Hi, we keep getting asked by rehab clinics for a powered exoskeleton for the legs, for gait training after a spinal injury or a stroke. The wearer balances on ordinary forearm crutches, which the clinic already has, and an assistant walks behind. I expect about 50 a year, each ordered by a single clinic and then shared by patients who differ a lot, so one machine has to fit people from 160 to 190 cm and up to 100 kg. They come in their own shoes. It has to help them stand up and sit down too, with about 200 N of push on each crutch. Walking can be slow: a step every two seconds is plenty.

It should weigh no more than 23 kg with its battery, run for four hours on a charge, and stay on 48 V like our chargers. It's used indoors and must get through a door with 700 mm clear, on the widest patient. The assistant needs a good hold for both hands and may pull back with 250 N on each. If the power fails, the legs mustn't just fold, and the assistant must be able to free a joint by hand without taking anything apart. The emergency stop has to work even when the software has hung.

This is a premium product, so safety and fit come before cost, but don't waste money. We're a small machining and assembly shop: there's no budget for moulds or dies that only pay off in thousands, and two fitters put everything together.

## Design

## What a 100 kg wearer asks of the legs

- **One foot carries everything:** (100 + 26) kg × 9.81 = 1,236 N, taken as 1,230 N, on the ball of the foot. In walking the crutches take about 400 N of it.
- **Straight leg held level, 190 cm:** a 16 kg leg at 0.42 m and about 8 kg of machine at 0.5 m ask 66 + 39 = 105 N m of the hip.
- **Standing up:** about 1,050 N above the knees acts some 0.33 m behind them, or 1,050 × 0.33 / 2 = 173 N m a knee. With 400 N on the crutches it is 650 × 0.33 / 2 = 107 N m.
- **Swing:** the knee bends 60° in about 0.8 s. That is 75°/s on average and about 118°/s at the peak.

So hip and knee need about 110 N m for short spells.

## Four layout choices

| Choice | Taken | Rejected | Why it loses |
|---|---|---|---|
| Hip and knee drive | flat motor and strain wave reducer on the joint's axis | two-stage planetary | two stages take about 70 mm where the flat set takes 17, so with motor and brake it stands about 130 mm out: 2 × (212.5 + 130) = 685 mm leaves almost nothing in a 700 mm door |
| Ankle | sprung, with adjustable stops | a third drive | 1 kg of bought drive parts at 0.94 m adds 9 N m at the hip: 114 N m, over its present peak, and two of them add 2 kg to a machine that is already too heavy |
| Foot | plate inside the shoe | plate under the shoe | each shoe's sole would shift the ankle axis, and the shoe would need straps |
| Leg length | bar sliding in a groove | exchangeable frames | 120 mm of thigh range in 10 mm steps means 13 sizes to stock |

There is no sideways hip joint. The wearer shifts weight with the crutches.

## One drive, used four times

The reducer is a size 25 set, 100 to 1, rated 47 N m with 110 N m peak. The motor gives 0.75 N m at 7.2 A, so 16 A gives 1.67 N m. The reducer needs only 66% efficiency to pass 110 N m. At 3,500 rpm the joint turns at 210°/s.

A 50 × 80 × 13 crossed roller bearing is also the joint's own bearing. The foot's load acts 98 mm inside it, a moment of 120 N m. The equivalent load is 1,230 + 2 × 120 / 0.0643 ≈ 5.0 kN, against a 20.9 kN rating. Six 4 mm dowels on a 32 mm circle carry the torque into the output hub: 130 N m / (6 × 16 mm) = 1,354 N each, or 108 MPa in shear. Their pressure on the hub, where they sit only 4 mm deep, is still to be worked out.

The stack ends 78 mm from the hub's face, and the cover's cap 83 mm. With the pelvis at its widest, the machine is 2 × (212.5 + 83) = 591 mm across.

## When power or software fails

Each motor shaft has a spring-applied brake of 1.3 N m, so 130 N m at the joint. Its release screw lies on the joint's axis, under a snap-in cap in the cover. The assistant frees a joint with a hexagon key.

The servo boards' logic and brake supply runs through the stop button. Pressing it removes all torque and sets all four brakes without software. Steel pins stop hip and knee 1° beyond the controller's range: 20° back to 110° forward at the hip, 0 to 115° at the knee.

## An ankle that fits into a shoe

A 6 mm hardened steel stirrup steps in over the shoe's collar and runs under the foot. Plate, cork and insole add 12 mm under the wearer. Two lobes on the stirrup lift sprung plungers, and each plunger ends against an M12 × 1 adjuster. The rear spring is compressed 5.6 mm at 17.7 N/mm and acts 18 mm from the pivot, so it holds the toes up with 1.8 N m. The front stop carries 1,230 × 140 / 18 = 9.6 kN, so its lobe is a flat R40 arc. Whether its plunger, at about 30 HRC, bears that for long is to be worked out.

## Fitting 160 to 190 cm

The thigh sets from 370 to 490 mm, the shank from 355 to 470 mm and the space between the hip links from 305 to 405 mm. The hip also moves 25 mm in depth. Every bar is drawn tight in a groove, and the ends of a slot are its stops.

At average proportions the shank asks 368 mm at 160 cm and 454 mm at 190 cm. A slide from 370 to 450 mm would miss both, by 2 and 4 mm, and few patients are of average build, so this one goes 13 mm below and 16 mm above. At its longest, 55 mm of the strut stay in the rail's groove. There 1,230 N × 140 mm presses on the walls with up to 6 × 172,200 / 55² = 342 N/mm. The walls are 5 mm high and 6 mm thick at the rail's tip, which gives about 142 MPa; 4 mm would give 320 MPa.

The thigh bar's worst section is at a clamp screw. There 1,230 N × 100 mm bends (29.9 − 6) × 12² / 6 = 574 mm³, which gives 214 MPa, and the knee's 110 N m adds about 62 MPa. Alloy 7075-T6 yields near 500 MPa. The notch at the screw's hole is left out; with it, fatigue must be worked out before release, here and in the stirrup.

## Back unit and wiring

The 48 V, 10.2 Ah battery sits low, with the power and main boards above it. One 7 mm harness runs down each leg to the hip's servo board, and a loop behind the thigh bridges the length slide to the knee's. No cable goes below the knee.

The handles are 22 × 2 mm tube. A 250 N pull at 205 mm twists the tube with 51 N m, and with bending the stress at the bridge is about 85 MPa.

## Making fifty a year

| Pieces | Material | Process and what it asks |
|---|---|---|
| Thigh frames, bars, links, shank, pelvic parts | 7075-T6 | milled from plate or bar; open pockets, rounded corners |
| Drive housings, caps, hubs | 7075-T6, motor housing 6061-T6 | turned; pilot and bearing seats in one chucking |
| Stirrups, cuff brackets | wear steel 450 HB | laser-cut and bent; 18 mm inside radius |
| Plungers, pivots, rotor shafts | 42CrMo4 | turned; left as sold, about 30 HRC |
| Thigh covers, handle heads | PA12 | powder-printed; no mould |
| Back shell | ABS V0 | vacuum-formed over one simple tool |
| Back plate, cover rails, cuff shells | 6061-T6 | laser-cut; the shells rolled |
| Foot plates | 7075-T6 | laser-cut; one blank for both feet |
| Handles | stainless 304 | bent tube |
| Corset and straps | fabric | cut and sewn |

Reducers, motors, bearings, brakes, encoders, battery, buckles and cam levers are bought.

## Assembly and service

Each drive is built aside in two halves, joined through the reducer's outer ring and screwed into its thigh frame. Then come boards, covers, shank and foot. The ankle adjusters go in last and load the springs. The finished leg slides into the pelvic arm on two screws. Feet come in three lengths and change at the pivot's screw. With the back shell and the lower cradle off, the battery slides down and lifts out.

## Check against the brief

| Target | Verdict |
|---|---|
| 160 to 190 cm | thigh and shank met at average proportions, 392 to 466 mm within 370 to 490 mm and 368 to 454 mm within 355 to 470 mm; a shank over 13 mm shorter than average at 160 cm, or over 16 mm longer at 190 cm, doesn't fit; to be tested |
| Builds up to 100 kg | not shown; hips fit to 397 mm wide, thighs and calves to 540 and 420 mm round; heavy wearers are to be measured, and slides or straps lengthened if they need more |
| 100 kg, standing up and sitting down | to be tested; 107 of 110 N m, the same both ways, leaves almost no reserve, which the stronger knee drive below must give |
| A step every two seconds | joint speed met by the present drives, 118 of 210°/s, and to be kept by stronger ones; mean torque and heat against the rated 47 N m to be worked out; gait to be tested |
| 23 kg | missed; estimated at about 26 kg. Question to the buyer: may it weigh that, plus what stronger drives and any larger battery add? |
| Four hours on 48 V | to be tested; 490 Wh / 117 W = 4.2 h with a new pack, less what stronger drives draw; only 5 W are to spare, so the battery must be sized again with them |
| 700 mm door | met by the machine with its present drives, 591 mm at the widest setting; stronger drives add to that, and room for arms and crutches beside it is to be tested |
| 250 N on each handle | met in the tube, about 85 MPa where 304 yields near 205; not shown in its 26 mm long bond, where the adhesive's strength must be checked against 2.6 MPa |
| Legs hold without power | not shown for a leg held level: about 105 N m is within the brake's 130, but under a tenth below the reducer's 110; missed for a half-risen wearer who lets go of the crutches (173 N m). Each knee needs a brake and reducer that hold more than that, and a motor with reserve above 107 N m; they are still to be sized, and add mass and width. The hip needs the stronger drive too, as a level leg already asks about 105 of its 110 N m and a heavier knee asks more |
| Joint freed by hand | brake release met, one key with the cover on; the effort to turn the joint back through its reducer is to be tested |
| Stop without software | met by the wiring; to be tested |
| Own shoes | to be tested; the heel needs about 70 mm of width |
| No costly tooling | met; only the back shell needs a form, a simple one |
| Two fitters, 50 a year | not shown; the hours per machine are to be added up |
| Cost | not costed; to be priced before release |

The weak spots are the mass, the knee's small reserve in standing up, an ankle that can't push off, and a stirrup whose highest stress I estimate at 685 MPa on one foot without crutches, still to be tested. Its steel yields at 1,200 MPa.

Open points, not yet in the model that follows:

- **Knee and hip drives:** hold up the release, as a wearer could fall.
- **Battery:** the model still has the 10.2 Ah one, to be sized again with the stronger drives.
- **Mass:** the release waits for the buyer's answer.
- **Strength:** the hub's dowels, the front ankle plunger, the handles' bond, and fatigue in the thigh bar and stirrup are to be worked out before release.

design.py (build123d, millimetres) builds the pieces and their assembly, and ends with product, the parts list, where each made piece names the folder of its shop programs. Its other words: bodies: what moves as one, the first standing still; joins: how the copies of a body hold; joints: a tree, each at 0 in the pose drawn; stops: copies that meet at the end of a range; couples: gears, screws, belts and cables; followers: pushed along until they touch; springs: their two ends; cables: drawn only; order: each copy with the way it comes from, and how far; show: about six seconds of the product at work; stands: false if it is held, hung or bolted down; yearly: how many are made in a year; spec: the ratings, loads, sizes and flows of such a product; drives: what moves each axis; tools: tool points with their payload; balances: it walks, flies, swims or balances. Part 1 of 4:

FILE: design.py
"""Powered gait-training exoskeleton: a back unit and two legs with driven hips and knees and sprung ankles.

Each foot plate goes into the wearer's own shoe in place of its insole, and the laces hold the foot on it. The forearm crutches are bought apart.
"""
import functools
import math

from build123d import *


# Links are drawn with x to the rear, y up along the link and z outward from the wearer; z = 0 is the face of the drive's hub.
LEFT, RIGHT = 1, -1
SIDES = {LEFT: "left", RIGHT: "right"}
ADD, CUT = Mode.ADD, Mode.SUBTRACT
PITCH = {3: 0.5, 4: 0.7, 5: 0.8, 6: 1.0, 8: 1.25}
CLEAR = {3: 3.4, 4: 4.5, 5: 5.5, 6: 6.6, 8: 9}
TAP_RUNOUT = 3  # pitches of core hole under a blind thread
SINK = 2.24  # head of ISO 10642, in diameters
M4_WASHER_T, M6_WASHER_T = 1, 1.6
PIN_TIGHT, PIN_FREE = -0.03, 0.02  # reamed holes for m6 dowel pins

# ---- skeleton and pose
THIGH, THIGH_RANGE = 455, (370, 490)
SHANK, SHANK_RANGE = 410, (355, 470)
ANKLE_HEIGHT = 100
HUB_SPAN = 200  # from the middle plane to the hubs
WIDTH_RANGE = (305, 405)  # between the hip links
DEPTH_TRAVEL = 25
LEAN = 6
HIP_POSE, KNEE_POSE, ANKLE_POSE = {LEFT: 38, RIGHT: 1.5}, {LEFT: 41, RIGHT: 0}, 4.5
HIP_RANGE, KNEE_RANGE, ANKLE_RANGE = (-20, 110), (0, 115), (-30, 20)
OVERRUN = 1  # degrees from the controller's limit to the hard stop
HIP_HEIGHT = (THIGH + SHANK) * math.cos(math.radians(ANKLE_POSE)) + ANKLE_HEIGHT

# ---- drive unit, four alike; heights from the hub's face
RATIO, RATED_TORQUE, PEAK_TORQUE = 100, 47, 110
HUB_D, PILOT_D, PILOT_H = 60, 24, 3
ROLLER_BORE, ROLLER_D, ROLLER_Z0, ROLLER_Z1 = 50, 80, 4.5, 17.5  # crossed roller bearing 50 x 80 x 13
ROLLER_TIGHT, ROLLER_NIP = 0.01, 0.03  # both seats are this much shorter than the rings, whose width is ground to 0.01
SEAL_D, SEAL_T, SEAL_LIP_D, SEAL_Z = 68, 3, 64, 1.1
CLAMP_D, CLAMP_T = 58, 2
CUP_Z = ROLLER_Z1 + CLAMP_T
CUP_D, CUP_BOSS_D, CUP_BOSS_T = 63.5, 42, 3.5
SPLINE_D, SPLINE_Z0, SPLINE_Z1 = 85, 29.5, 36.5  # flat strain wave set, size 25
GEAR_D, GEAR_NECK_D, GEAR_ROOM_D, GEAR_TOP = 100, 91, 66, 44
RING_D, RING_CORD, RING_DEEP = 70, 1, 0.8  # an O-ring on each face of the circular spline, inside its screws
STATOR_D, STATOR_BORE, STACK_Z0, STACK_Z1, WINDING_H, WINDING_D = 70, 51, 45, 55, 5, 65
ROTOR_D, ROTOR_BORE, ROTOR_Z0, ROTOR_Z1, ROTOR_WALL = 49.8, 40, 43, 57, 2.5
WEB_Z0, WEB_Z1, WEB_BOSS_D, WEB_BOSS_Z, WINDING_ROOM_D = SPLINE_Z1 + RING_DEEP, 39, 28, 42, 67
MOTOR_TOP, CAP_Z0, CAP_Z1, CAP_BOSS_D, MOTOR_BORE = 61.5, 60.5, 63.5, 26, STATOR_D + 0.05
BALL_BORE, BALL_D, BALL_W, BALL_LIP_D, BALL_ZS = 12, 21, 5, 18, (38, 57)  # 6801
BALL_SEAT, BALL_FLOAT = BALL_D + 0.02, 0.3  # room for the retaining compound; the upper bearing is bonded where the shaft puts it
SHAFT_SHOULDER_D, SHAFT_WEB_Z, SHAFT_RIM_D, SHAFT_RIM_Z, SHAFT_TOP = 14.5, (43.5, 47), 44, 58, 67
ROTOR_SCALE_BORE, ROTOR_SCALE_LIP = 37, 0.5
WAVE_BORE, WAVE_FLAT, BRAKE_BORE, BRAKE_FLAT = 10, 4, 8, 3
BRAKE_D, BRAKE_H, BRAKE_GRIP, BRAKE_DISC_D, BRAKE_AIR = 56, 14.5, 9, 40, 0.2
ARMATURE_Z, ARMATURE_T, ARMATURE_BOSS = SHAFT_TOP + 0.3, 2, (8, 3.6)
RELEASE_Z, RELEASE_L, RELEASE_WELL = 72.9, 5, 16  # the release screw lies on the axis, under the cover's cap
LEAD_NOTCH_W, LEAD_NOTCH_Z = 9, 55.5
DOWEL_D, DOWEL_L, DOWEL_DEEP = 4, 10, 4
CUP_DOWEL_Z = ROLLER_Z1 - DOWEL_DEEP
CLOCK_D, SPLINE_DOWEL_L, CAP_DOWEL_L = 3, 16, 8


def polar(r, angle):
    return r * math.cos(math.radians(angle)), r * math.sin(math.radians(angle))


def circle_of(d, count, start=0.0):
    return [polar(d / 2, start + 360 * k / count) for k in range(count)]


LINK_SCREWS, CUP_SCREWS, DOWEL_AT = circle_of(40, 6), circle_of(32, 6, 30), (0, 22)
CUP_DOWELS = circle_of(32, 6)  # between the screws; they carry the output torque
FRAME_SCREWS, TIE_SCREWS, COVER_SCREWS, BRAKE_SCREWS = circle_of(90, 6, 30), circle_of(76, 8, 22.5), circle_of(76, 4, 45), circle_of(48, 3, 90)
SPLINE_DOWEL, CAP_DOWEL, FRAME_DOWEL = (38, 0), (-38, 0), (45, 0)  # each part of the case goes on in one way only

# ---- thigh frames and slide
FRAME_Z0, FRAME_Z1, FRAME_R, FRAME_FLOOR, FRAME_RIM = 0.5, 10.5, 55, 2, 4
UPPER_HALF, UPPER_BODY, UPPER_END, TONGUE_HALF = 48, 165, 262, 22
LOWER_END, FORK_ROOT = 168, 106
BAR_W, BAR_T, BAR_FROM, BAR_TO, BAR_GROOVE, BAR_SCREWS = 30, 12, 68, 300, 3, [(0, 78), (0, 96)]
BAR_Z0 = FRAME_Z1 - BAR_GROOVE
BAR_Z1 = BAR_Z0 + BAR_T
TONGUE_RIB_FROM, TONGUE_RIB_TO, TONGUE_RIB_H = 58, 250, 5  # a rib on each side of the bar's groove stiffens the tongue sideways
TONGUE_RIB_TOP = FRAME_Z1 + TONGUE_RIB_H
SLIDE_PLAY = 0.1
CLAMP_PITCH, THIGH_CLAMP, NUT_PLATE = 38, 269, (20, 44, 6)  # the thigh's clamp rides in the bar, above the cuff at any length
STOP_R, STOP_D, STOP_L, STOP_OUT = 58, 8, 18, 8  # pressed in flush with the frame's outer face
READER_ANGLE, READER_W, READER_FROM, READER_TO, READER_PLAY = -60, 13, 37, 56, 0.1
SERVO_SIZE, SERVO_HOLES, SERVO_AT = (66, 96), [(x, y) for x in (-28, 28) for y in (-42, 42)], {"hip": -108, "knee": 108}
BOARD_T, POST_LOW, POST_HIGH, PLUG_H = 1.6, 18, 35, 17.3  # a mated plug stands PLUG_H over its board
SERVO_Z = FRAME_Z1 + POST_LOW
POST_TOP = SERVO_Z + BOARD_T + POST_HIGH
SERVO_PLUGS = {"bus 1": (10.5, 41), "bus 2": (-10.5, 41), "motor": (-1.5, 28), "rotor encoder": (-28, 15), "output encoder": (-28, 1), "brake": (-28, -13)}

# ---- thigh covers
COVER_WALL, COVER_EDGE, COVER_GAP = 2.4, 10, 0.4
DRUM_R, DRUM_TOP, DRUM_EDGE, DRUM_RING_R = 61, 81, 6, 48
UPPER_TOP, UPPER_COVER_END, UPPER_REAR, UPPER_FRONT = 76, 200, 52, -74
LOWER_TOP, LOWER_COVER_END, LOWER_REAR, LOWER_FRONT = 81, 200, 63, -82
BEVEL_FROM, BEVEL_TO, KNEE_FACE_R = 26, 20, 46  # the rear edge is bevelled from this height to this x; round the knee, to this radius
UPPER_RIBS, LOWER_RIBS, RIB_W, RIB_H = (-55, -105, -155), (45, 85, 125, 165), 7, 2.5
VENTS, VENT_PITCH, VENT_AT, VENT_SIZE = 7, 13, (-49, 140), (22, 4)
HIP_VENTS, HIP_VENT_Z = [y + step for y in (-28, -80, -130) for step in (-9, 0, 9)], (22, 58)  # in the front wall, between the ribs
ROW_X, ROW_SCREWS = -14, {"hip": (-51, -92, -114, -152), "knee": (63, 105, 142)}  # a row of screws holds each cover on its rail
COVER_RAIL_W, COVER_RAIL_T = 10, 3
COVER_RAIL_TOP = POST_TOP + COVER_RAIL_T
PLUG_D, PLUG_HEAD_D, UPPER_PLUG_AT = 14, 20, (-50, -134)
AXIS_PLUG_D, LOWER_PLUG_AT = 6, (-66, 141)
HARNESS_D, HARNESS_IN, SPOUT_D, SPOUT_Y, LOOP_Y = 7, (47, 50), 25, 52, -157
CLIP_AT, CLIP_T, BULKHEAD_Y = (53, 158), 2.6, 165

# ---- hip and knee links
LINK_T, LINK_R, LUG_R, LUG_W = 10, 50, 63, 14
SCALE_RING = (76, 90, 1.5)  # bore, outside and thickness of the output encoder's ring
HIP_TONGUE_W, HIP_TONGUE_END, DEPTH_SCREWS = 36, 160, (120, 145)
HIP_ROOT_R = 20  # blends the tongue into the link's disc
HIP_PAD_T = 4  # keeps the drive's warmth from the wearer
KNEE_LINK_W, KNEE_LINK_END = 50, 174
RAIL_SCREWS, CUFF_SCREWS = [(-13, -87), (13, -87)], [(-10, -164), (10, -164)]

# ---- shank, ankle and foot
RAIL_FROM, RAIL_TO, RAIL_T, RAIL_TIP_W, RAIL_GROOVE, RAIL_GROOVE_FROM = 78, 265, 14, 42, 5, 92
SHANK_CLAMP, SHANK_PITCH = 242, 26  # the nut plate fits between the cuff's padding and the ankle housing at the shortest setting
LEVER_D, LEVER_L, GUIDE_L = 8, 30, 28  # the lever's stud, and the pin of the same size that guides its nut plate
STRUT_W, STRUT_T, STRUT_TOP = 30, 12, 260
STRUT_Z1 = -LINK_T - RAIL_T + RAIL_GROOVE
STRUT_Z0 = STRUT_Z1 - STRUT_T
ANKLE_W, ANKLE_UP, ANKLE_R, ANKLE_TAPER, ANKLE_COVER_T = 52, 85, 18, 30, 3
ANKLE_SCREWS = [(-20, 34), (20, 34), (-14, 68), (14, 68)]
ANKLE_T, ANKLE_REBATE, ANKLE_RIB_W, ANKLE_PLAY, HOUSING_SCREWS = 17.5, 3, 22, 0.1, [(0, 43), (0, 72)]
PIVOT_D, PIVOT_HEAD, PIVOT_THREAD, BUSH_D, BUSH_L = 12, (17, 1.5), 11, 14, 5
WASHER_BORE, WASHER_D, WASHER_T = 12.3, 30, 2  # turned to 0.02 in thickness
STIRRUP_T, STIRRUP_W, STIRRUP_BEND = 6, 46, 18
FLARE_L, FLARE_R, FLARE_ANGLE = 57, 40, 60  # its front edge sweeps forward round the heel's bend, which so becomes a rib on the tongue's root
STIRRUP_HEAD_T, STIRRUP_NECK = 5.5, -16  # both faces are ground to 0.01, down to the neck
JOGGLE_Y, JOGGLE_L, JOGGLE_ANGLE = -22, 42, 23  # the stirrup steps in over the shoe's collar
HOUSING_Z1 = STRUT_Z0 + ANKLE_REBATE
HOUSING_Z0 = HOUSING_Z1 - ANKLE_T
STIRRUP_Z = STRUT_Z0 - WASHER_T - ANKLE_PLAY - STIRRUP_HEAD_T / 2
CHEEK_Z = STIRRUP_Z - STIRRUP_HEAD_T / 2 - WASHER_T - ANKLE_PLAY
CHANNEL_X, CHANNEL_Z, CHANNEL_D, ROOF_STEP = 18, STIRRUP_Z - 0.3, 11, 6
# Each channel: its side, radius and top of its lobe, bore for the plunger's nose, roof, seat, the plunger's stem, and wire, coils and free length of its spring
CHANNELS = {"rear": dict(way=1, lobe=14, top=7, nose=7, roof=20, seat=25, stem=38, wire=2, coils=14, free=55),
            "front": dict(way=-1, lobe=40, top=30, nose=9, roof=36.5, seat=42, stem=22, wire=1.6, coils=9, free=30)}
PLUNGER_PLAY, COLLAR_T, STEM_D, DRILL_POINT = 0.2, 4, 5.6, 118
SPRING_D = 10.6
ADJUSTER_D, ADJUSTER_PITCH, ADJUSTER_L, ADJUSTER_THREAD = 12, 1, 20, 24
# The foot: x to the rear and y toward the other foot, from under the ankle. It is 70 wide at the heel with its stirrup
FOOT_IN, FOOT_T, INSOLE_T, BALL_OF_FOOT = 51, 3, 3, -140  # the foot's middle lies FOOT_IN inside the stirrup's head
STANCE_LOAD = 1230  # newtons: a 100 kg wearer and the robot on one foot; in walking the crutches take 400 of them
FOOT_SCREWS = [(x, y) for x in (10, -140) for y in (-1, 10)]
FOOT_EDGE = [(62, -32, 30), (62, 30, 30), (-50, 30, 150), (-150, 48, 70), (-212, 34, 32), (-200, -34, 45), (-120, -48, 90), (-26, -32, 100)]
FOOT_NOTCH = [(-31, -50), (-92, -15, 1), (24, -15, 3), (24, -50)]  # in the insole, for the stirrup's bend
TONGUE_END, TONGUE_EDGE, TONGUE_W, TONGUE_TIP_W, TONGUE_TAPER = -160, -8, 35, 23, -65  # it reaches past the ball of the foot, and the plate bears on it from below
TICK_PITCH, TICK_W, TICK_DEEP = 10, 1, 0.3

# ---- cuffs: half depth, half width, corner, height of the padding, centre (x, y, z), half the strap spacing, angles of the strap screws,
# degrees that the shell reaches round its inner and outer corner, degrees of the toothed strap's tail, sideways settings, newtons at the knee's peak torque
CUFFS = {"thigh": dict(a=82, b=72, r=56, h=132, at=(-27, 150, -79), straps=37, screws=(30, 62), wings=(68, 40), tail=60, across=3, load=800),
         "shank": dict(a=68, b=60, r=45, h=126, at=(-28, -154, -91), straps=34, screws=(38,), wings=(48, 40), tail=40, across=2, load=730)}
# Each cuff can be set back by two steps, to bring the wearer's knee onto the drive's axis, and toward the other leg for a thick limb.
# The shank's holes also take it a step down for each step back, so that the cuffs never meet behind the knee
CUFF_STEP, CUFF_SETTINGS = 10, 3
SHELL_T, SHELL_EDGE, SHELL_LIP, SHELL_CORNER = 3, 10, 4, 3.5  # the shell is a shallow trough behind the limb; sides and front are padding and webbing, and open to any width
PAD_T, PAD_GAP, STRAP_T, STRAP_W, STRAP_FOLD = 8, 20, 2, 45, 10
WINDOW_H, WINDOW_FROM, WINDOW_R = 24, 25, 6  # between the straps of the thigh's cuff
TOOTHED_W, TOOTHED_T, TOOTH_PITCH, TOOTH_H, RATCHET_BASE = 22, 2.4, 5, 1, 2
BRACKET_T, BRACKET_W, BRACKET_BEND, BRACKET_END, SPACER, MOUNT_PITCH = 6, 36, 18, 9, (40, 20, 6), 20  # the corner is as round as this steel must be bent
PRONG_X, PRONG_PITCH, SHIM = 33, 18, (20, BRACKET_W, 2)  # the thigh's bracket bridges both prongs of the fork, on shims that clear the slide
THIGH_BRACKET_SCREWS = [(u * PRONG_X, CUFFS["thigh"]["at"][1] + v * PRONG_PITCH / 2) for u in (-1, 1) for v in (-1, 1)]
BARREL_D, BARREL_HOLE, TAIL = 6.2, 6.5, (34, 120)

# ---- pelvis, from the hip axis
BEAM_X, BEAM_Y = 179, 125  # middle of the width slides
ARM_ANGLE = math.degrees(math.atan2(BEAM_Y, BEAM_X))
ARM_W, ARM_FROM, ARM_Z0, ARM_Z1, ARM_HEAD, ARM_SOCKET, ARM_RECESS = 50, 74, -4, 22, (27, 58), 6, 12
ARM_WALL, ARM_EDGE_SCREWS = 9, [(146, 1, 5), (146, -1, 5), (110, -1, 3), (92, -1, 3)]  # along the arm, upper or lower edge, thread; they take clips and accessories
SLIDE_W, SLIDE_T, SLIDE_FROM, SLIDE_SCREWS = 40, 14, 40, (-11, 11)
SLIDE_PIN = 64  # the stop slot stays inboard of the slide's twisted length at every width
SLIDE_TO = HUB_SPAN + ARM_Z0 + ARM_SOCKET
BEAM_HALF, BEAM_H, BEAM_EAR_H, BEAM_EAR_FROM, BEAM_WEB, BEAM_GROOVE, BEAM_BOLT = 140, 54, 72, 78, 9, 8, 28
BEAM_FRONT = BEAM_X - SLIDE_T / 2 - BEAM_WEB
BRIDGE_FROM, BRIDGE_TO, BRIDGE_SCREWS, BRIDGE_T, BRIDGE_GAP, BRIDGE_BOSS_W = 104, 140, (112, 132), 10, 0.3, 32
HANDLE_D, HANDLE_WALL, HANDLE_AT, HANDLE_FROM, HANDLE_SPAN, HANDLE_BEND, HANDLE_RISE, HANDLE_LEAN, HANDLE_SCREW = 22, 2, (217, 129), 114, 215, 50, 205, 16, 126
HANDLE_TOP, HANDLE_BORE = HANDLE_AT[0] + 16, HANDLE_D - 2 * HANDLE_WALL
GRIP_D, GRIP_RIB, GRIP_PITCH, GRIP_END = 31, 1.2, 14, 176
HEAD_H, HEAD_NECK, HEAD_SCREWS, KEY_D, KEY_PITCH = 46, 20, {LEFT: (9, 24), RIGHT: (14,)}, 12, 20

# ---- back unit
BACK_X, BACK_T, BACK_Y0, BACK_Y1, BACK_HALF = 125, 3, -70, 350, 95
BACK_FACE = BACK_X + BACK_T
SIDE_T, SIDE_FLOOR, SIDE_RIM = 8, 2.5, 6
SKIN_T, SKIN_CROWN, SHELL_PLAY = 2.7, 5, 0.1  # the skin is drawn from 4 mm sheet
BACK_PROFILE = [(184, BACK_Y1 - 3, 7), (209, 150, 1400), (205, 10, 400), (192, BACK_Y0 + 4, 22)]
SHELL_RIB_T = 8
SHELL_RIBS = {"upper": [(180, 210, 3), (230, 210), (230, 360), (164, 360), (164, 329, 3), (177, 252, 20)],
              "lower": [(181, 79, 3), (181, 30, 20), (174, -42, 10), (146, -49, 3), (146, -80), (230, -80), (230, 79)]}
SHELL_TIES = {"upper": (190, 230, 232, 246), "lower": (199, 230, 40, 54)}
SHELL_SCREWS = [(171, 335), (183, 252), (186, 219), (188, 70), (187, 36), (181, -36), (176, -55), (153, -56)]
NOTCH_HALF, NOTCH_R, FILLER_PLAY, FILLER_TIE, KEY_CABLE_AT = BEAM_EAR_H / 2 + 3.2, 3, 0.4, (198, 230, 96, 110), (198, 137)
BACK_SCREWS = (-25, 155, 320)
STOP_AT, SWITCH_AT, CHARGE_AT, SOCKET_AT = (150, 290), (152, 261), (157, 5), (156, 53)
BATTERY, BATTERY_Y, BATTERY_PLAY, BATTERY_PAD, FOAM_T = (53, 134, 136), 26, 0.2, 2, 3  # the pack's largest sizes; the foam is squeezed by a third
CRADLE_T, CRADLE_W, CRADLE_FLANGE, CRADLE_LIP, CRADLE_BEND = 2, 110, 21, 14, 2
BUFFER, BUFFER_AT, CLINCH_HOLE = (34, 20, 20), (151, -28), 5.4
CRADLE_SCREWS = [(z, BATTERY_Y + way * (BATTERY[1] / 2 + 16)) for z in (-42, 42) for way in (-1, 1)]
RESISTOR, RESISTOR_Y, RESISTOR_FOOT, RESISTOR_HOLES = (49, 14, 16), 138, (29, 2.4), [(-19.85, -10.7), (19.85, 10.7)]  # the 50 W aluminium-housed size
POWER_SIZE, POWER_Y, MAIN_SIZE, MAIN_Y, STANDOFF_L, BOARD_INSET = (124, 80), 208, (80, 56), 292, 10, 5
POWER_PLUGS = {"battery": (28, -33), "left leg": (-42, -33), "right leg": (-18, -33), "resistor": (-55, 14), "stop": (55, 16), "switch": (55, 2), "charger": (55, -22), "main": (0, 34)}
MAIN_PLUGS = {"power": (0, -22), "keys": (33, 0)}

# ---- corset and harness: front, half width, corner, lower edge, upper edge
CLOTH_T, WEBBING_T, WEBBING_W, WIDE_WEBBING = 3, 1.5, 25, 38
BAND_GAP, WEBBING_REACH, WEBBING_FOLD = 70, 75, 2.25  # the bands' opening; how far from its middle the buckles' webbing is sewn
CHEST, BELT, SEAT = (-115, 165, 85, 170, 280), (-135, 150, 75, 10, 140), (-25, 150, 75, -138, -42)
SEAT_END_R, SEAT_WAIST, HANGER_X = 45, 24, 28
LADDER_T, LADDER_SLOT, LADDER_SLOTS, LADDER_UP, LADDER_LOOP, LADDER_TAIL = 5, 5, (-11.5, -3, 5.5), 2 * WEBBING_T + 0.2, 50, 60  # two layers of webbing pass under a ladder buckle
STAY_ANGLE, STAY_Y, STAY_BUCKLE, STAY_TAIL, STAY_SCREW, STAY_FOOT = 34, {"chest": 235.5, "belt": 76}, 28, 42, 12, 21  # stays run from chest band and belt to the side plates
BELT_TAIL_ANGLE, BELT_TAIL_TOP, BELT_TAIL_L, BRACE_ANGLE = 33, 54, 210, 48
BAND_SCREWS = {"chest": (195, 255), "belt": (40, 110), "seat": (-54,)}
BAND_SCREW_Z = 72
PAD_SIZE, PAD_Y = (128, 430, 20), 150
PAD_HOLE = 15  # round the head and washer of each riser's screw
RISER_Z, RISER_SCREW, RISER_BUCKLE, RISER_TOP, YOKE_Y, YOKE_HALF = 50, 335, 390, 565, (505, 580), (62, 112)
SHOULDER_Z, SHOULDER_W, SHOULDER_T, SHOULDER_TOP, SHOULDER_END, STERNUM_Y = 84, 56, 4, 626, 345, 420
SIDE_STRAP_Y, SIDE_STRAP_R, SIDE_BUCKLE = (205, 366), 36, SHOULDER_Z - SHOULDER_W / 2 + LADDER_LOOP


# ---------------------------------------------------------------- sketch and feature helpers
def corner(a, b, c):
    """Where the arc of radius b[2] leaves a-b, its middle, where it meets b-c, and the angle turned (left is positive)."""
    p, r = Vector(b[0], b[1]), b[2] if len(b) > 2 else 0
    u, v = (p - Vector(a[0], a[1])).normalized(), (Vector(c[0], c[1]) - p).normalized()
    turn = math.atan2(u.cross(v).Z, u.dot(v))
    run = r * math.tan(abs(turn) / 2)
    return p - u * run, p + (v - u).normalized() * (r / math.cos(turn / 2) - r), p + v * run, turn


def outline(corners):
    """A face through (x, y) or (x, y, radius) corners."""
    arcs = [corner(corners[k - 1], c, corners[(k + 1) % len(corners)]) for k, c in enumerate(corners)]
    edges = []
    for before, arc in zip(arcs[-1:] + arcs, arcs):
        if (arc[0] - before[2]).length > 1e-6:
            edges.append(Edge.make_line(before[2], arc[0]))
        if (arc[2] - arc[0]).length > 1e-6:
            edges.append(Edge.make_three_point_arc(*arc[:3]))
    face = Face(Wire(edges))
    return face if face.normal_at().Z > 0 else -face


def shifted(corners, by, closed=False):
    """The same run of corners, moved to its left."""
    out = []
    for k, c in enumerate(corners):
        p = Vector(c[0], c[1])
        a, b = corners[k - 1], corners[(k + 1) % len(corners)]
        u, v = (p - Vector(a[0], a[1])).normalized(), (Vector(b[0], b[1]) - p).normalized()
        if not closed:
            u, v = (v, v) if k == 0 else (u, u) if k == len(corners) - 1 else (u, v)
        q = p + Vector(-u.Y - v.Y, u.X + v.X) * (by / (1 + u.dot(v)))
        r = c[2] if len(c) > 2 else 0
        out.append((q.X, q.Y, max(r - math.copysign(1, u.cross(v).Z) * by, 0) if r else 0))
    return out


def strip(path, t):
    """The section of a bent strip along its middle line."""
    return outline(shifted(path, t / 2) + shifted(path, -t / 2)[::-1])


def along(path):
    """A strip's middle line as a wire."""
    edges, at = [], Vector(*path[0][:2])
    for a, b, c in zip(path, path[1:], path[2:]):
        start, middle, end, _ = corner(a, b, c)
        edges += [Edge.make_line(at, start), Edge.make_three_point_arc(start, middle, end)]
        at = end
    return Wire([*edges, Edge.make_line(at, Vector(*path[-1][:2]))])


def block(x0, x1, y0, y1, r=0):
    return outline([(x0, y0, r), (x1, y0, r), (x1, y1, r), (x0, y1, r)])


def disc(d, at=(0, 0)):
    return Face(Wire.make_circle(d / 2, Plane((*at, 0))))


def slot(a, b, w):
    """A slot of width w between two centres."""
    run = math.dist(a, b)
    return Pos(*a) * Rot(0, 0, math.degrees(math.atan2(b[1] - a[1], b[0] - a[0]))) * block(-w / 2, run + w / 2, -w / 2, w / 2, w / 2)


def raise_(sketch, z0, z1, mode=ADD):
    """Extrudes a sketch between two heights."""
    return extrude(Pos(0, 0, z0) * sketch, z1 - z0, dir=(0, 0, 1), mode=mode)


def turn(profile, mode=ADD):
    """Revolves (diameter, z) points about z."""
    revolve(Face(Wire.make_polygon([(d / 2, 0, z) for d, z in profile])), Axis.Z, mode=mode)


def ring(bore, d, z0, z1, mode=ADD):
    turn([(bore, z0), (d, z0), (d, z1), (bore, z1)], mode)


def drill(points, d, z0, z1, plane=Plane.XY):
    with Locations(*[plane.location * Pos(x, y, (z0 + z1) / 2) for x, y in points]):
        Cylinder(d / 2, abs(z1 - z0), mode=CUT)


def tap(points, d, face, depth, plane=Plane.XY):
    """Blind threads from the height face; a negative depth runs toward -z."""
    drill(points, d, face, face + depth, plane)
    drill(points, d - PITCH[d], face, face + depth + math.copysign(TAP_RUNOUT * PITCH[d], depth), plane)


def sink(points, d, face, depth, plane=Plane.XY):
    """Countersunk clearance holes from the height face."""
    drill(points, CLEAR[d], face, face + depth, plane)
    with Locations(*[plane.location * Pos(x, y, face) * Rot(180 * (depth < 0), 0, 0) for x, y in points]):
        Cone(SINK * d / 2, d / 2, (SINK - 1) * d / 2, align=(Align.CENTER, Align.CENTER, Align.MIN), mode=CUT)


def engrave(lines, face):
    for a, b in lines:
        raise_(slot(a, b, TICK_W), face - TICK_DEEP, face, CUT)


def round_inside(sketch, r):
    """Gives every sharp corner of a sketch the radius r."""
    face = sketch.faces()[0]
    sharp = []
    for v in face.outer_wire().vertices():
        ways = [e.tangent_at(0 if (e @ 0 - Vector(v)).length < 1e-4 else 1) for e in face.edges() if min((e @ k - Vector(v)).length for k in (0, 1)) < 1e-4]
        if len(ways) == 2 and ways[0].cross(ways[1]).length > 0.02:
            sharp.append(v)
    return face.fillet_2d(r, sharp)


def sided(s, points):
    return [(s * x, y) for x, y in points]


def mirrored(part):
    return mirror(part, Plane.YZ)


# ---------------------------------------------------------------- drive unit
def hub_profile():
    top, seat, shoulder = CUP_Z + PILOT_H, ROLLER_BORE + ROLLER_TIGHT, ROLLER_Z0 + ROLLER_NIP
    return [(0, -PILOT_H), (PILOT_D - 1.03, -PILOT_H), (PILOT_D - 0.03, 0.5 - PILOT_H), (PILOT_D - 0.03, 0), (HUB_D - 1, 0), (HUB_D, 0.5), (HUB_D, shoulder),
            (seat, shoulder), (seat, ROLLER_Z1 - 0.5), (seat - 1, ROLLER_Z1), (PILOT_D - 0.03, ROLLER_Z1), (PILOT_D - 0.03, top - 0.5), (PILOT_D - 1.03, top), (0, top)]


def make_output_hub():
    with BuildPart() as hub:
        turn(hub_profile())
        tap(LINK_SCREWS, 5, 0, 9.3)
        tap(CUP_SCREWS, 5, ROLLER_Z1, -12)
        drill(CUP_DOWELS, DOWEL_D + PIN_TIGHT, CUP_DOWEL_Z - 0.6, ROLLER_Z1)
        drill([DOWEL_AT], DOWEL_D + PIN_TIGHT, 0, DOWEL_DEEP + 1)
    return hub.part


def make_bearing_clamp():
    with BuildPart() as clamp:
        ring(PILOT_D + 0.4, CLAMP_D, 0, CLAMP_T)
        drill(CUP_SCREWS, CLEAR[5], 0, CLAMP_T)
        drill(CUP_DOWELS, DOWEL_D + 0.2, 0, CLAMP_T)
    return clamp.part


def gear_housing_profile():
    seat, shoulder = ROLLER_D - ROLLER_TIGHT, ROLLER_Z1 - ROLLER_NIP
    return [(ROLLER_D + 1, ROLLER_Z0), (GEAR_D - 1.04, ROLLER_Z0), (GEAR_D - 0.04, ROLLER_Z0 + 0.5), (GEAR_D - 0.04, ROLLER_Z1), (GEAR_NECK_D, ROLLER_Z1 + 4.5), (GEAR_NECK_D, GEAR_TOP - 0.5), (GEAR_NECK_D - 1, GEAR_TOP),
            (SPLINE_D + 1.2, GEAR_TOP), (SPLINE_D, GEAR_TOP - 1), (SPLINE_D, SPLINE_Z0), (RING_D, SPLINE_Z0), (RING_D, SPLINE_Z0 - RING_DEEP), (GEAR_ROOM_D, SPLINE_Z0 - RING_DEEP),
            (GEAR_ROOM_D, shoulder), (seat, shoulder), (seat, ROLLER_Z0 + 0.5)]


def make_gear_housing():
    with BuildPart() as housing:
        turn(gear_housing_profile())
        tap(FRAME_SCREWS, 4, ROLLER_Z0, 9)
        tap(TIE_SCREWS, 3, SPLINE_Z0, -7.5)
        drill([SPLINE_DOWEL], CLOCK_D + PIN_TIGHT, SPLINE_Z0 - DOWEL_DEEP - 1, SPLINE_Z0)
        drill([FRAME_DOWEL], DOWEL_D + PIN_TIGHT, ROLLER_Z0, FRAME_Z0 + DOWEL_L + 1.5)
    return housing.part


def motor_housing_profile():
    d, seat = SPLINE_D - 0.02, BALL_D - ROLLER_TIGHT  # fine-turned, h5 in H6 and N6: they centre the wave generator in the circular spline
    return [(BALL_LIP_D, WEB_Z0), (RING_D, WEB_Z0), (RING_D, SPLINE_Z1), (d - 1, SPLINE_Z1), (d, SPLINE_Z1 + 0.5), (d, MOTOR_TOP - 0.4), (d - 0.8, MOTOR_TOP), (STATOR_D + 1, MOTOR_TOP), (MOTOR_BORE, MOTOR_TOP - 0.5),
            (MOTOR_BORE, STACK_Z0), (WINDING_ROOM_D, STACK_Z0), (WINDING_ROOM_D, WEB_BOSS_Z), (BALL_D + 0.6, WEB_BOSS_Z), (seat, WEB_BOSS_Z - 0.3), (seat, BALL_ZS[0]), (BALL_LIP_D, BALL_ZS[0])]


def lead_notch():
    return block(-LEAD_NOTCH_W / 2, LEAD_NOTCH_W / 2, -SPLINE_D, -STATOR_BORE / 2 - 2)


def make_motor_housing():
    with BuildPart() as housing:
        turn(motor_housing_profile())
        ring(WEB_BOSS_D, WINDING_ROOM_D, WEB_Z1, WEB_BOSS_Z, CUT)  # room for the end windings
        drill(TIE_SCREWS, CLEAR[3], SPLINE_Z1, MOTOR_TOP)
        tap(COVER_SCREWS, 3, MOTOR_TOP, -9)
        drill([SPLINE_DOWEL], CLOCK_D + PIN_FREE, SPLINE_Z1, SPLINE_Z0 - DOWEL_DEEP + SPLINE_DOWEL_L + 1)
        drill([CAP_DOWEL], CLOCK_D + PIN_TIGHT, CAP_Z1 - CAP_DOWEL_L - 1, MOTOR_TOP)
        raise_(lead_notch(), LEAD_NOTCH_Z, MOTOR_TOP, CUT)  # the leads leave here
    return housing.part


def motor_cap_profile():
    seat, spigot = BALL_ZS[1], MOTOR_BORE - 0.04  # g6 in H7
    return [(BALL_D + 0.6, seat), (spigot - 0.8, seat), (spigot, seat + 0.4), (spigot, MOTOR_TOP), (SPLINE_D, MOTOR_TOP), (SPLINE_D, CAP_Z1 - 0.3), (SPLINE_D - 0.6, CAP_Z1),
            (BALL_LIP_D, CAP_Z1), (BALL_LIP_D, seat + BALL_W + BALL_FLOAT), (BALL_SEAT, seat + BALL_W + BALL_FLOAT), (BALL_SEAT, seat + 0.3)]


def make_motor_cap():
    with BuildPart() as cap:
        turn(motor_cap_profile())
        ring(CAP_BOSS_D, WINDING_ROOM_D, BALL_ZS[1], CAP_Z0, CUT)
        ring(STATOR_BORE + 1, WINDING_ROOM_D, CAP_Z0, MOTOR_TOP, CUT)  # 1.5 over the windings, for the encoder's flat cable
        raise_(lead_notch(), BALL_ZS[1], MOTOR_TOP, CUT)
        drill(TIE_SCREWS + COVER_SCREWS, CLEAR[3], MOTOR_TOP, CAP_Z1)
        drill([CAP_DOWEL], CLOCK_D + PIN_FREE, MOTOR_TOP, CAP_Z1)
        drill(BRAKE_SCREWS, 3, CAP_Z0, CAP_Z1)
    return cap.part


def rotor_shaft_profile():
    low, seat, top = SPLINE_Z0 + 0.1, ROTOR_BORE - 0.03, BALL_ZS[1] + BALL_W
    nose, lip, lip_top = WAVE_BORE - 0.005, ROTOR_SCALE_BORE - 0.04, SHAFT_RIM_Z + ROTOR_SCALE_LIP  # the lip centres the encoder's ring
    return [(0, low), (nose - 0.6, low), (nose, low + 0.3), (nose, SPLINE_Z1), (BALL_BORE - 0.6, SPLINE_Z1), (BALL_BORE, SPLINE_Z1 + 0.3), (BALL_BORE, BALL_ZS[0] + BALL_W),
            (SHAFT_SHOULDER_D, BALL_ZS[0] + BALL_W), (SHAFT_SHOULDER_D, SHAFT_WEB_Z[0]), (seat - 1, SHAFT_WEB_Z[0]), (seat, SHAFT_WEB_Z[0] + 0.5), (seat, ROTOR_Z1), (SHAFT_RIM_D, ROTOR_Z1), (SHAFT_RIM_D, SHAFT_RIM_Z),
            (lip, SHAFT_RIM_Z), (lip, lip_top), (BALL_BORE, lip_top), (BALL_BORE, top - 0.3), (BALL_BORE - 0.6, top), (BRAKE_BORE - 0.02, top), (BRAKE_BORE - 0.02, SHAFT_TOP - 0.3), (BRAKE_BORE - 0.62, SHAFT_TOP), (0, SHAFT_TOP)]


def make_rotor_shaft():
    with BuildPart() as shaft:
        turn(rotor_shaft_profile())
        ring(SHAFT_SHOULDER_D, ROTOR_BORE - 2 * ROTOR_WALL, SHAFT_WEB_Z[1], SHAFT_RIM_Z + ROTOR_SCALE_LIP, CUT)
        ring(BALL_BORE, SHAFT_SHOULDER_D, BALL_ZS[1], SHAFT_RIM_Z + ROTOR_SCALE_LIP, CUT)
        raise_(block(WAVE_FLAT, WAVE_BORE, -WAVE_BORE, WAVE_BORE), SPLINE_Z0, SPLINE_Z1, CUT)  # drives the wave generator
        raise_(block(BRAKE_FLAT, BRAKE_BORE, -BRAKE_BORE, BRAKE_BORE), BALL_ZS[1] + BALL_W, SHAFT_TOP, CUT)  # drives the brake disc
        tap([(0, 0)], 4, SPLINE_Z0 + 0.1, 8)
    return shaft.part


def make_ring(bore, d, z0, z1):
    """A plain bought ring: a bearing's race, a seal, a washer, an encoder's scale."""
    with BuildPart() as part:
        ring(bore, d, z0, z1)
    return part.part


CROSSED_ROLLER_BEARING_D = 50  # bore
CROSSED_ROLLER_BEARING_OD = 80  # outer diameter
CROSSED_ROLLER_BEARING_B = 13  # width
CROSSED_ROLLER_BEARING_PITCH = 64.3  # rollers' circle
CROSSED_ROLLER_BEARING_ROLLER = 4.9  # roller diameter, about
CROSSED_ROLLER_BEARING_SEAM = 80  # diameter at which the split shows


def make_crossed_roller_bearing_outer_ring():
    p, h, c = CROSSED_ROLLER_BEARING_PITCH / 2, CROSSED_ROLLER_BEARING_ROLLER * 0.707, CROSSED_ROLLER_BEARING_B / 2
    with BuildPart() as ring:
        with BuildSketch(Plane.XZ):
            with BuildLine():  # the V is the rollers' track
                Polyline((p + 0.25, 0), (CROSSED_ROLLER_BEARING_OD / 2, 0), (CROSSED_ROLLER_BEARING_OD / 2, CROSSED_ROLLER_BEARING_B), (p + 0.25, CROSSED_ROLLER_BEARING_B), (p + 0.25, c + h), (p + 0.25 + h, c), (p + 0.25, c - h), close=True)
            make_face()
        revolve(axis=Axis.Z)
        chamfer(ring.edges().filter_by(GeomType.CIRCLE).group_by(SortBy.RADIUS)[-1], CROSSED_ROLLER_BEARING_B * 0.05)
        with BuildSketch(Plane.XZ):  # the seam, if this is the split ring
            with Locations((CROSSED_ROLLER_BEARING_SEAM / 2, c)):
                Rectangle(0.8, CROSSED_ROLLER_BEARING_B * 0.04)
        revolve(axis=Axis.Z, mode=Mode.SUBTRACT)
    return ring.part


def make_crossed_roller_bearing_inner_ring():
    p, h, c = CROSSED_ROLLER_BEARING_PITCH / 2, CROSSED_ROLLER_BEARING_ROLLER * 0.707, CROSSED_ROLLER_BEARING_B / 2
    with BuildPart() as ring:
        with BuildSketch(Plane.XZ):
            with BuildLine():
                Polyline((CROSSED_ROLLER_BEARING_D / 2, 0), (p - 0.25, 0), (p - 0.25, c - h), (p, c - h), (p + h, c), (p, c + h), (p - 0.25, c + h), (p - 0.25, CROSSED_ROLLER_BEARING_B), (CROSSED_ROLLER_BEARING_D / 2, CROSSED_ROLLER_BEARING_B), close=True)
            make_face()
        revolve(axis=Axis.Z)
        chamfer(ring.edges().filter_by(GeomType.CIRCLE).group_by(SortBy.RADIUS)[0], CROSSED_ROLLER_BEARING_B * 0.05)
        with BuildSketch(Plane.XZ):  # the seam, if this is the split ring
            with Locations((CROSSED_ROLLER_BEARING_SEAM / 2, c)):
                Rectangle(0.8, CROSSED_ROLLER_BEARING_B * 0.04)
        revolve(axis=Axis.Z, mode=Mode.SUBTRACT)
    return ring.part


def make_o_ring():
    with BuildPart() as seal:
        Torus((RING_D - RING_CORD) / 2, RING_CORD / 2)
    return seal.part


def make_circular_spline():
    with BuildPart() as spline:
        ring(CUP_D + 0.3, SPLINE_D, SPLINE_Z0, SPLINE_Z1)
        drill(TIE_SCREWS, CLEAR[3], SPLINE_Z0, SPLINE_Z1)
        drill([SPLINE_DOWEL], CLOCK_D + PIN_FREE, SPLINE_Z0, SPLINE_Z1)
    return spline.part


def make_flexspline():
    with BuildPart() as cup:
        floor, boss = CUP_Z + 0.8, CUP_Z + CUP_BOSS_T
        turn([(PILOT_D, CUP_Z), (CUP_BOSS_D, CUP_Z), (CUP_BOSS_D, floor), (CUP_D - 3, floor), (CUP_D, floor + 1.5), (CUP_D, SPLINE_Z1), (CUP_D - 1.6, SPLINE_Z1), (CUP_D - 1.6, floor + 2), (CUP_D - 4, floor + 0.7),
              (CUP_BOSS_D, floor + 0.7), (CUP_BOSS_D, boss), (PILOT_D, boss)])
        drill(CUP_SCREWS, CLEAR[5], CUP_Z, boss)
        drill(CUP_DOWELS, DOWEL_D + PIN_FREE, CUP_Z, boss)
    return cup.part


def flatted_bore(d, flat, z0, z1):
    raise_((disc(d) & block(-d, flat + 0.02, -d, d)).faces()[0], z0, z1, CUT)


def make_wave_generator():
    with BuildPart() as wave:
        ring(0, CUP_D - 1.9, SPLINE_Z0, SPLINE_Z1)
        ring(50, 56, SPLINE_Z1 - 1, SPLINE_Z1, CUT)  # gap between the races of its thin bearing
        ring(18, 42, SPLINE_Z1 - 3, SPLINE_Z1, CUT)
        flatted_bore(WAVE_BORE, WAVE_FLAT, SPLINE_Z0, SPLINE_Z1)
    return wave.part


def make_stator():
    with BuildPart() as stator:
        ring(STATOR_BORE, STATOR_D, STACK_Z0, STACK_Z1)
        ring(STATOR_BORE + 2.6, WINDING_D, STACK_Z0 - WINDING_H, STACK_Z1 + WINDING_H)
        with Locations((0, 0, STACK_Z0 - WINDING_H), (0, 0, STACK_Z1 + WINDING_H)):
            with PolarLocations((STATOR_BORE + WINDING_D) / 4, 18):
                Box(12, 1, 1.5 * WINDING_H, mode=CUT)  # between the coils
    return stator.part


def make_brake_body():
    """Without power, one turn of the release screw draws the armature off the disc; the assistant eases it on to let the wearer sit down."""
    top, (boss, boss_h) = CAP_Z1 + BRAKE_H, ARMATURE_BOSS
    with BuildPart() as body:
        ring(CLEAR[4], BRAKE_D, CAP_Z1, top)
        ring(0, BALL_LIP_D, CAP_Z1, ARMATURE_Z, CUT)
        ring(0, BRAKE_DISC_D + 1, CAP_Z1 + 0.8, ARMATURE_Z + ARMATURE_T + BRAKE_AIR, CUT)  # for disc and armature
        ring(0, boss + 0.1, ARMATURE_Z, ARMATURE_Z + boss_h + 2 * BRAKE_AIR, CUT)
        ring(0, RELEASE_WELL, RELEASE_Z, top, CUT)
        drill(BRAKE_SCREWS, CLEAR[3], CAP_Z1, top)
        drill(BRAKE_SCREWS, 6, CAP_Z1 + BRAKE_GRIP, top)
    return body.part


def make_brake_armature():
    boss, boss_h = ARMATURE_BOSS
    with BuildPart() as armature:
        ring(4, BRAKE_DISC_D, ARMATURE_Z, ARMATURE_Z + ARMATURE_T)
        ring(4, boss, ARMATURE_Z, ARMATURE_Z + boss_h)
    return armature.part


def make_brake_disc():
    with BuildPart() as rotor:
        ring(0, BRAKE_DISC_D, CAP_Z1 + 0.9, ARMATURE_Z - 0.1)
        flatted_bore(BRAKE_BORE, BRAKE_FLAT, CAP_Z1, SHAFT_TOP + 1)
    return rotor.part


def make_output_reader():
    with BuildPart() as reader:
        raise_(block(READER_FROM, READER_TO, -READER_W / 2, READER_W / 2, 3), FRAME_Z0 + 0.1, ROLLER_Z0)
    return reader.part


# ---------------------------------------------------------------- thigh
def upper_frame_sketch():
    body = outline([(UPPER_HALF, 0), (-UPPER_HALF, 0), (-UPPER_HALF, -UPPER_BODY), (-TONGUE_HALF, -UPPER_BODY), (-TONGUE_HALF, -UPPER_END), (TONGUE_HALF, -UPPER_END), (TONGUE_HALF, -UPPER_BODY), (UPPER_HALF, -UPPER_BODY)])
    return round_inside(body + disc(2 * FRAME_R), 7)


def lower_frame_sketch():
    fork = TONGUE_HALF + 0.5
    return outline([(-FRAME_R, -FRAME_R, FRAME_R), (FRAME_R, -FRAME_R, FRAME_R), (FRAME_R, LOWER_END, 7), (fork, LOWER_END, 3), (fork, FORK_ROOT, 6), (-fork, FORK_ROOT, 6), (-fork, LOWER_END, 3), (-FRAME_R, LOWER_END, 7)])


def servo_posts(joint):
    return [(x, SERVO_AT[joint] + y) for x, y in SERVO_HOLES]


def drive_seat(way):
    """Spigot, seal seat, screws, dowel, reader window and stop pin of a drive; way is where the frame runs along y."""
    half = READER_W / 2 + READER_PLAY
    ring(0, GEAR_D, ROLLER_Z0, FRAME_Z1, CUT)
    ring(0, SEAL_D, SEAL_Z, ROLLER_Z0, CUT)
    ring(0, SEAL_LIP_D, FRAME_Z0, SEAL_Z, CUT)
    sink(FRAME_SCREWS, 4, FRAME_Z0, ROLLER_Z0 - FRAME_Z0)
    drill(sided(-way, [FRAME_DOWEL]), DOWEL_D + PIN_FREE, FRAME_Z0, ROLLER_Z0)
    raise_(Rot(0, 0, READER_ANGLE + 90 * (way + 1)) * block(READER_FROM - READER_PLAY, READER_TO + 5, -half, half, 3 + READER_PLAY), FRAME_Z0, FRAME_Z1, CUT)
    drill([(0, way * STOP_R)], STOP_D + PIN_TIGHT, FRAME_Z0, FRAME_Z1)


THIGH_CLAMPS = [(0, THIGH_CLAMP + way * CLAMP_PITCH / 2) for way in (-1, 1)]
THIGH_TICKS = [((8, THIGH_CLAMPS[0][1] - length), (14, THIGH_CLAMPS[0][1] - length)) for length in range(THIGH_RANGE[0], THIGH_RANGE[1] + 1, TICK_PITCH)]  # read at the lower screw
BAR_TICKS = [((6, y), (12, y)) for y in range(LOWER_COVER_END, THIGH_RANGE[1] - UPPER_COVER_END + 1, TICK_PITCH)]  # read from outside, at the end of the upper cover

def make_upper_thigh_frame():
    with BuildPart() as frame:
        raise_(upper_frame_sketch(), FRAME_Z0, FRAME_Z1)
        drive_seat(-1)
        raise_(block(-BAR_W / 2, BAR_W / 2, -UPPER_END - 10, -STOP_R - 6, 5), BAR_Z0, FRAME_Z1, CUT)
        posts = sorted({y for _, y in servo_posts("hip")})
        rib_x, rib_w = (TONGUE_HALF + BAR_W / 2) / 2, TONGUE_HALF - BAR_W / 2
        for way in (-1, 1):
            raise_(slot((way * rib_x, -TONGUE_RIB_FROM), (way * rib_x, -TONGUE_RIB_TO), rib_w), FRAME_Z1, TONGUE_RIB_TOP)
            raise_(block(way * TONGUE_HALF, way * (UPPER_HALF - FRAME_RIM), posts[0] + 6, posts[1] - 6, 6), FRAME_Z0 + FRAME_FLOOR, FRAME_Z1, CUT)
        drill(servo_posts("hip"), 3, FRAME_Z0, FRAME_Z1)
        raise_(Rot(0, 0, 180) * clamp_slot(THIGH_RANGE, THIGH_CLAMP, 6), FRAME_Z0, FRAME_Z1, CUT)
        engrave(THIGH_TICKS, FRAME_Z0 + TICK_DEEP)
    return frame.part


def make_lower_thigh_frame():
    with BuildPart() as frame:
        raise_(lower_frame_sketch(), FRAME_Z0, FRAME_Z1)
        drive_seat(1)
        raise_(block(-BAR_W / 2, BAR_W / 2, STOP_R + 6, FORK_ROOT + 10, 4), BAR_Z0, FRAME_Z1, CUT)
        for way in (-1, 1):
            raise_(block(way * 33, way * (FRAME_R - FRAME_RIM), 62, FORK_ROOT - 16, 6), FRAME_Z0 + FRAME_FLOOR, FRAME_Z1, CUT)
        drill(servo_posts("knee"), 3, FRAME_Z0, FRAME_Z1)
        drill(THIGH_BRACKET_SCREWS, 5, FRAME_Z0, FRAME_Z1)
        drill([(way * (CLIP_AT[0] - P_CLIP_NYLON_HX), CLIP_AT[1]) for way in (-1, 1)], 4, FRAME_Z0, FRAME_Z1)
        sink(BAR_SCREWS, 6, FRAME_Z0, BAR_Z0 - FRAME_Z0)
    return frame.part


def clamp_slot(lengths, clamp, d, pitch=CLAMP_PITCH):
    """The slot whose ends meet the clamp's two screws or pins at the shortest and the longest setting."""
    play = (CLEAR[d] - d) / 2
    return slot((0, lengths[0] - clamp - pitch / 2 + play), (0, lengths[1] - clamp + pitch / 2 - play), CLEAR[d])


def make_thigh_bar():
    with BuildPart() as bar:
        half = (BAR_W - SLIDE_PLAY) / 2
        raise_(block(-half, half, BAR_FROM, BAR_TO, 5), BAR_Z0, BAR_Z1)
        drill(BAR_SCREWS + THIGH_CLAMPS, 6, BAR_Z0, BAR_Z1)
        engrave(BAR_TICKS, BAR_Z1)
    return bar.part


def make_nut_plate():
    w, length, t = NUT_PLATE
    with BuildPart() as plate:
        raise_(block(-w / 2, w / 2, -length / 2, length / 2, 4), 0, t)
        drill([(0, -SHANK_PITCH / 2)], LEVER_D, 0, t)
        drill([(0, SHANK_PITCH / 2)], LEVER_D + 0.2, 0, t)  # slides on the guide pin
    return plate.part


def cushion(corners, inset, z0, z1, edge):
    """A flat body with a rounded outer edge, inset from its outline."""
    with BuildPart() as body:
        raise_(outline(shifted(corners, inset, closed=True)), z0, z1 - inset)
        fillet(body.edges().group_by(Axis.Z)[-1], edge - inset)
    return body.part


def cover_screws(joint):
    """Each screw of a cover: its place, the face that its boss stands on, and the face under its head."""
    top, drum_top = (UPPER_TOP, DRUM_TOP) if joint == "hip" else (LOWER_TOP, LOWER_TOP)
    row = [((ROW_X, y), COVER_RAIL_TOP, drum_top if math.hypot(ROW_X, y) < DRUM_R else top) for y in ROW_SCREWS[joint]]
    return [(p, CAP_Z1, drum_top) for p in COVER_SCREWS] + row


def cover_fittings(joint):
    """Bosses that reach down to the drive and to the rail, with their screw holes."""
    for p, seat, face in cover_screws(joint):
        raise_(disc(8, p), seat, face - 1)
        drill([p], CLEAR[3], seat, face)


def make_cover_rail(joint):
    """It stands on the servo board's two front posts, and is turned over for the right leg."""
    posts, half = [p for p in servo_posts(joint) if p[0] < 0], COVER_RAIL_W / 2
    ys = [y for _, y in posts] + list(ROW_SCREWS[joint])
    sketch = block(ROW_X - half, ROW_X + half, min(ys) - half, max(ys) + half) + [block(x - half, ROW_X, y - half, y + half) for x, y in posts]
    with BuildPart() as rail:
        raise_(round_inside(sketch, 0.9), 0, COVER_RAIL_T)
        drill(posts, CLEAR[3], 0, COVER_RAIL_T)
        drill([(ROW_X, y) for y in ROW_SCREWS[joint]], 3, 0, COVER_RAIL_T)
    return rail.part


def bevel(rear, top, inset, spare_knee=False):
    """What the bevel takes off a cover's rear edge."""
    def slope(x0, x1):
        lean = (x1 - x0) / (top - BEVEL_FROM)
        return [(x0 + lean * (z - BEVEL_FROM) - inset * math.hypot(1, lean), z) for z in (BEVEL_FROM - 12, top + 5)]
    with BuildPart() as wedge:
        low, high = slope(rear, BEVEL_TO)
        extrude(Plane.XZ * outline([low, high, (2 * rear, high[1]), (2 * rear, low[1])]), 2 * LOWER_COVER_END, both=True)
        if spare_knee:
            low, high = slope(rear, KNEE_FACE_R)
            turn([(0, low[1]), (2 * low[0], low[1]), (2 * high[0], high[1]), (0, high[1])], CUT)
    return wedge.part


def relief_seats(s):
    """Where the harness comes in and the thigh loop leaves; z points out of the upper cover."""
    harness = Plane((s * HARNESS_IN[0], SPOUT_Y, HARNESS_IN[1]), x_dir=(0, 0, 1), z_dir=(0, 1, 0))
    rise, run = UPPER_TOP - BEVEL_FROM, UPPER_REAR - BEVEL_TO
    return harness, Plane((s * (UPPER_REAR - run / 2), LOOP_Y, BEVEL_FROM + rise / 2), x_dir=(-s * run, 0, rise), z_dir=(s * rise, 0, run))


@functools.cache
def make_upper_cover():
    corners = [(UPPER_REAR, -UPPER_COVER_END, 14), (UPPER_REAR, 22, 12), (-32, 48, 14), (-69, 12, 45), (UPPER_FRONT, -UPPER_COVER_END, 14)]
    drum = [(x * DRUM_R, y * DRUM_R, DRUM_R) for x, y in ((1, -1), (1, 1), (-1, 1), (-1, -1))]
    with BuildPart() as cover:
        add(cushion(corners, 0, FRAME_Z0, UPPER_TOP, COVER_EDGE) - bevel(UPPER_REAR, UPPER_TOP, 0))
        add(cushion(drum, 0, FRAME_Z0, DRUM_TOP, DRUM_EDGE))
        extrude(Plane.XZ * disc(SPOUT_D, HARNESS_IN), -SPOUT_Y)
        for y in UPPER_RIBS:
            extrude(Plane.XZ.offset(-y) * block(UPPER_FRONT - RIB_H + 4.5 * (1 + y / UPPER_COVER_END), -60, 10, UPPER_TOP - COVER_EDGE, 3), RIB_W / 2, both=True)
        add(cushion(corners, COVER_WALL, FRAME_Z0 + COVER_WALL, UPPER_TOP, COVER_EDGE) - bevel(UPPER_REAR, UPPER_TOP, COVER_WALL), mode=CUT)
        add(cushion(drum, COVER_WALL, FRAME_Z0 + COVER_WALL, DRUM_TOP, DRUM_EDGE), mode=CUT)
        raise_(Face(upper_frame_sketch().outer_wire().offset_2d(COVER_GAP)), 0, FRAME_Z1 + 1, CUT)
        raise_(block(-TONGUE_HALF - 0.5, TONGUE_HALF + 0.5, -UPPER_END, -UPPER_BODY), 0, BAR_Z1 + 1, CUT)  # the slide passes here
        ring(2 * DRUM_RING_R - 2, 2 * DRUM_RING_R + 2, DRUM_TOP - 0.8, DRUM_TOP, CUT)
        for y in HIP_VENTS:
            extrude(Plane.YZ.offset(-DRUM_R - 2) * slot((y, HIP_VENT_Z[0]), (y, HIP_VENT_Z[1]), VENT_SIZE[1]), -20, mode=CUT)
        cover_fittings("hip")
        drill([UPPER_PLUG_AT], PLUG_D, UPPER_TOP - 5, UPPER_TOP)
        drill([(0, 0)], AXIS_PLUG_D, DRUM_TOP - 5, DRUM_TOP)  # a hexagon key reaches the brake's release screw
        drill([HARNESS_IN], SPOUT_D - 2 * COVER_WALL, COVER_WALL - SPOUT_Y, -15, Plane.XZ)
        for seat in relief_seats(LEFT):
            extrude(seat * (disc(STRAIN_RELIEF_BUSH_HOLE) & block(-SPOUT_D, SPOUT_D, -STRAIN_RELIEF_BUSH_FLATS / 2, STRAIN_RELIEF_BUSH_FLATS / 2)).faces()[0], 2 * COVER_WALL, both=True, mode=CUT)
    return cover.part


@functools.cache
def make_lower_cover():
    low, past = -FRAME_R - COVER_WALL - 1, LOWER_COVER_END + 30
    corners = [(LOWER_REAR - 2, low, 57), (LOWER_REAR, past, 12), (LOWER_FRONT, past, 12), (LOWER_FRONT + 4, low, 70)]
    with BuildPart() as cover:
        add(cushion(corners, 0, FRAME_Z0, LOWER_TOP, COVER_EDGE) - bevel(LOWER_REAR, LOWER_TOP, 0, spare_knee=True))
        for y in LOWER_RIBS:
            extrude(Plane.XZ.offset(-y) * block(LOWER_FRONT - RIB_H + 3 * (1 - y / past), -65, 10, LOWER_TOP - COVER_EDGE, 3), RIB_W / 2, both=True)
        bulkhead = Pos(-100, BULKHEAD_Y) * Solid.make_box(200, COVER_WALL, LOWER_TOP)  # keeps fingers and drips from the board
        add(cushion(corners, COVER_WALL, FRAME_Z0 + COVER_WALL, LOWER_TOP, COVER_EDGE) - bevel(LOWER_REAR, LOWER_TOP, COVER_WALL, spare_knee=True) - bulkhead, mode=CUT)
        raise_(block(-100, 100, LOWER_COVER_END, past + 1), 0, LOWER_TOP, CUT)  # the upper cover slides into this mouth
        reach = FRAME_R + COVER_GAP
        raise_(outline([(-reach, -reach, reach), (reach, -reach, reach), (reach, past), (-reach, past)]), 0, FRAME_Z1 + COVER_GAP, CUT)
        raise_(block(-BAR_W / 2 - 1, BAR_W / 2 + 1, BULKHEAD_Y - 1, past), 0, BAR_Z1 + 1, CUT)
        raise_(block(-TONGUE_HALF - 1, TONGUE_HALF + 1, BULKHEAD_Y - 1, past), 0, TONGUE_RIB_TOP + 1, CUT)  # the tongue's ribs pass here
        raise_(block(CLIP_AT[0] - 5, LOWER_REAR - COVER_WALL - 1, CLIP_AT[1] - 30, past), 0, FRAME_Z1 + HARNESS_D + 3, CUT)  # the cover lifts off past the loop and its clip
        raise_(block(LOWER_FRONT + COVER_WALL + 1, LOWER_REAR - COVER_WALL - 1, LOWER_END, past), 0, FRAME_Z1, CUT)
        with Locations((*VENT_AT, LOWER_TOP)):
            with GridLocations(0, VENT_PITCH, 1, VENTS):
                Box(*VENT_SIZE, 4 * COVER_WALL, rotation=(0, 0, -20), mode=CUT)
        cover_fittings("knee")
        drill([LOWER_PLUG_AT], AXIS_PLUG_D, LOWER_TOP - 5, LOWER_TOP)
        drill([(0, 0)], PLUG_D, LOWER_TOP - 5, LOWER_TOP)  # over the brake's release screw
    return cover.part


def make_upper_cover_right():
    return mirrored(make_upper_cover())


def make_lower_cover_right():
    return mirrored(make_lower_cover())
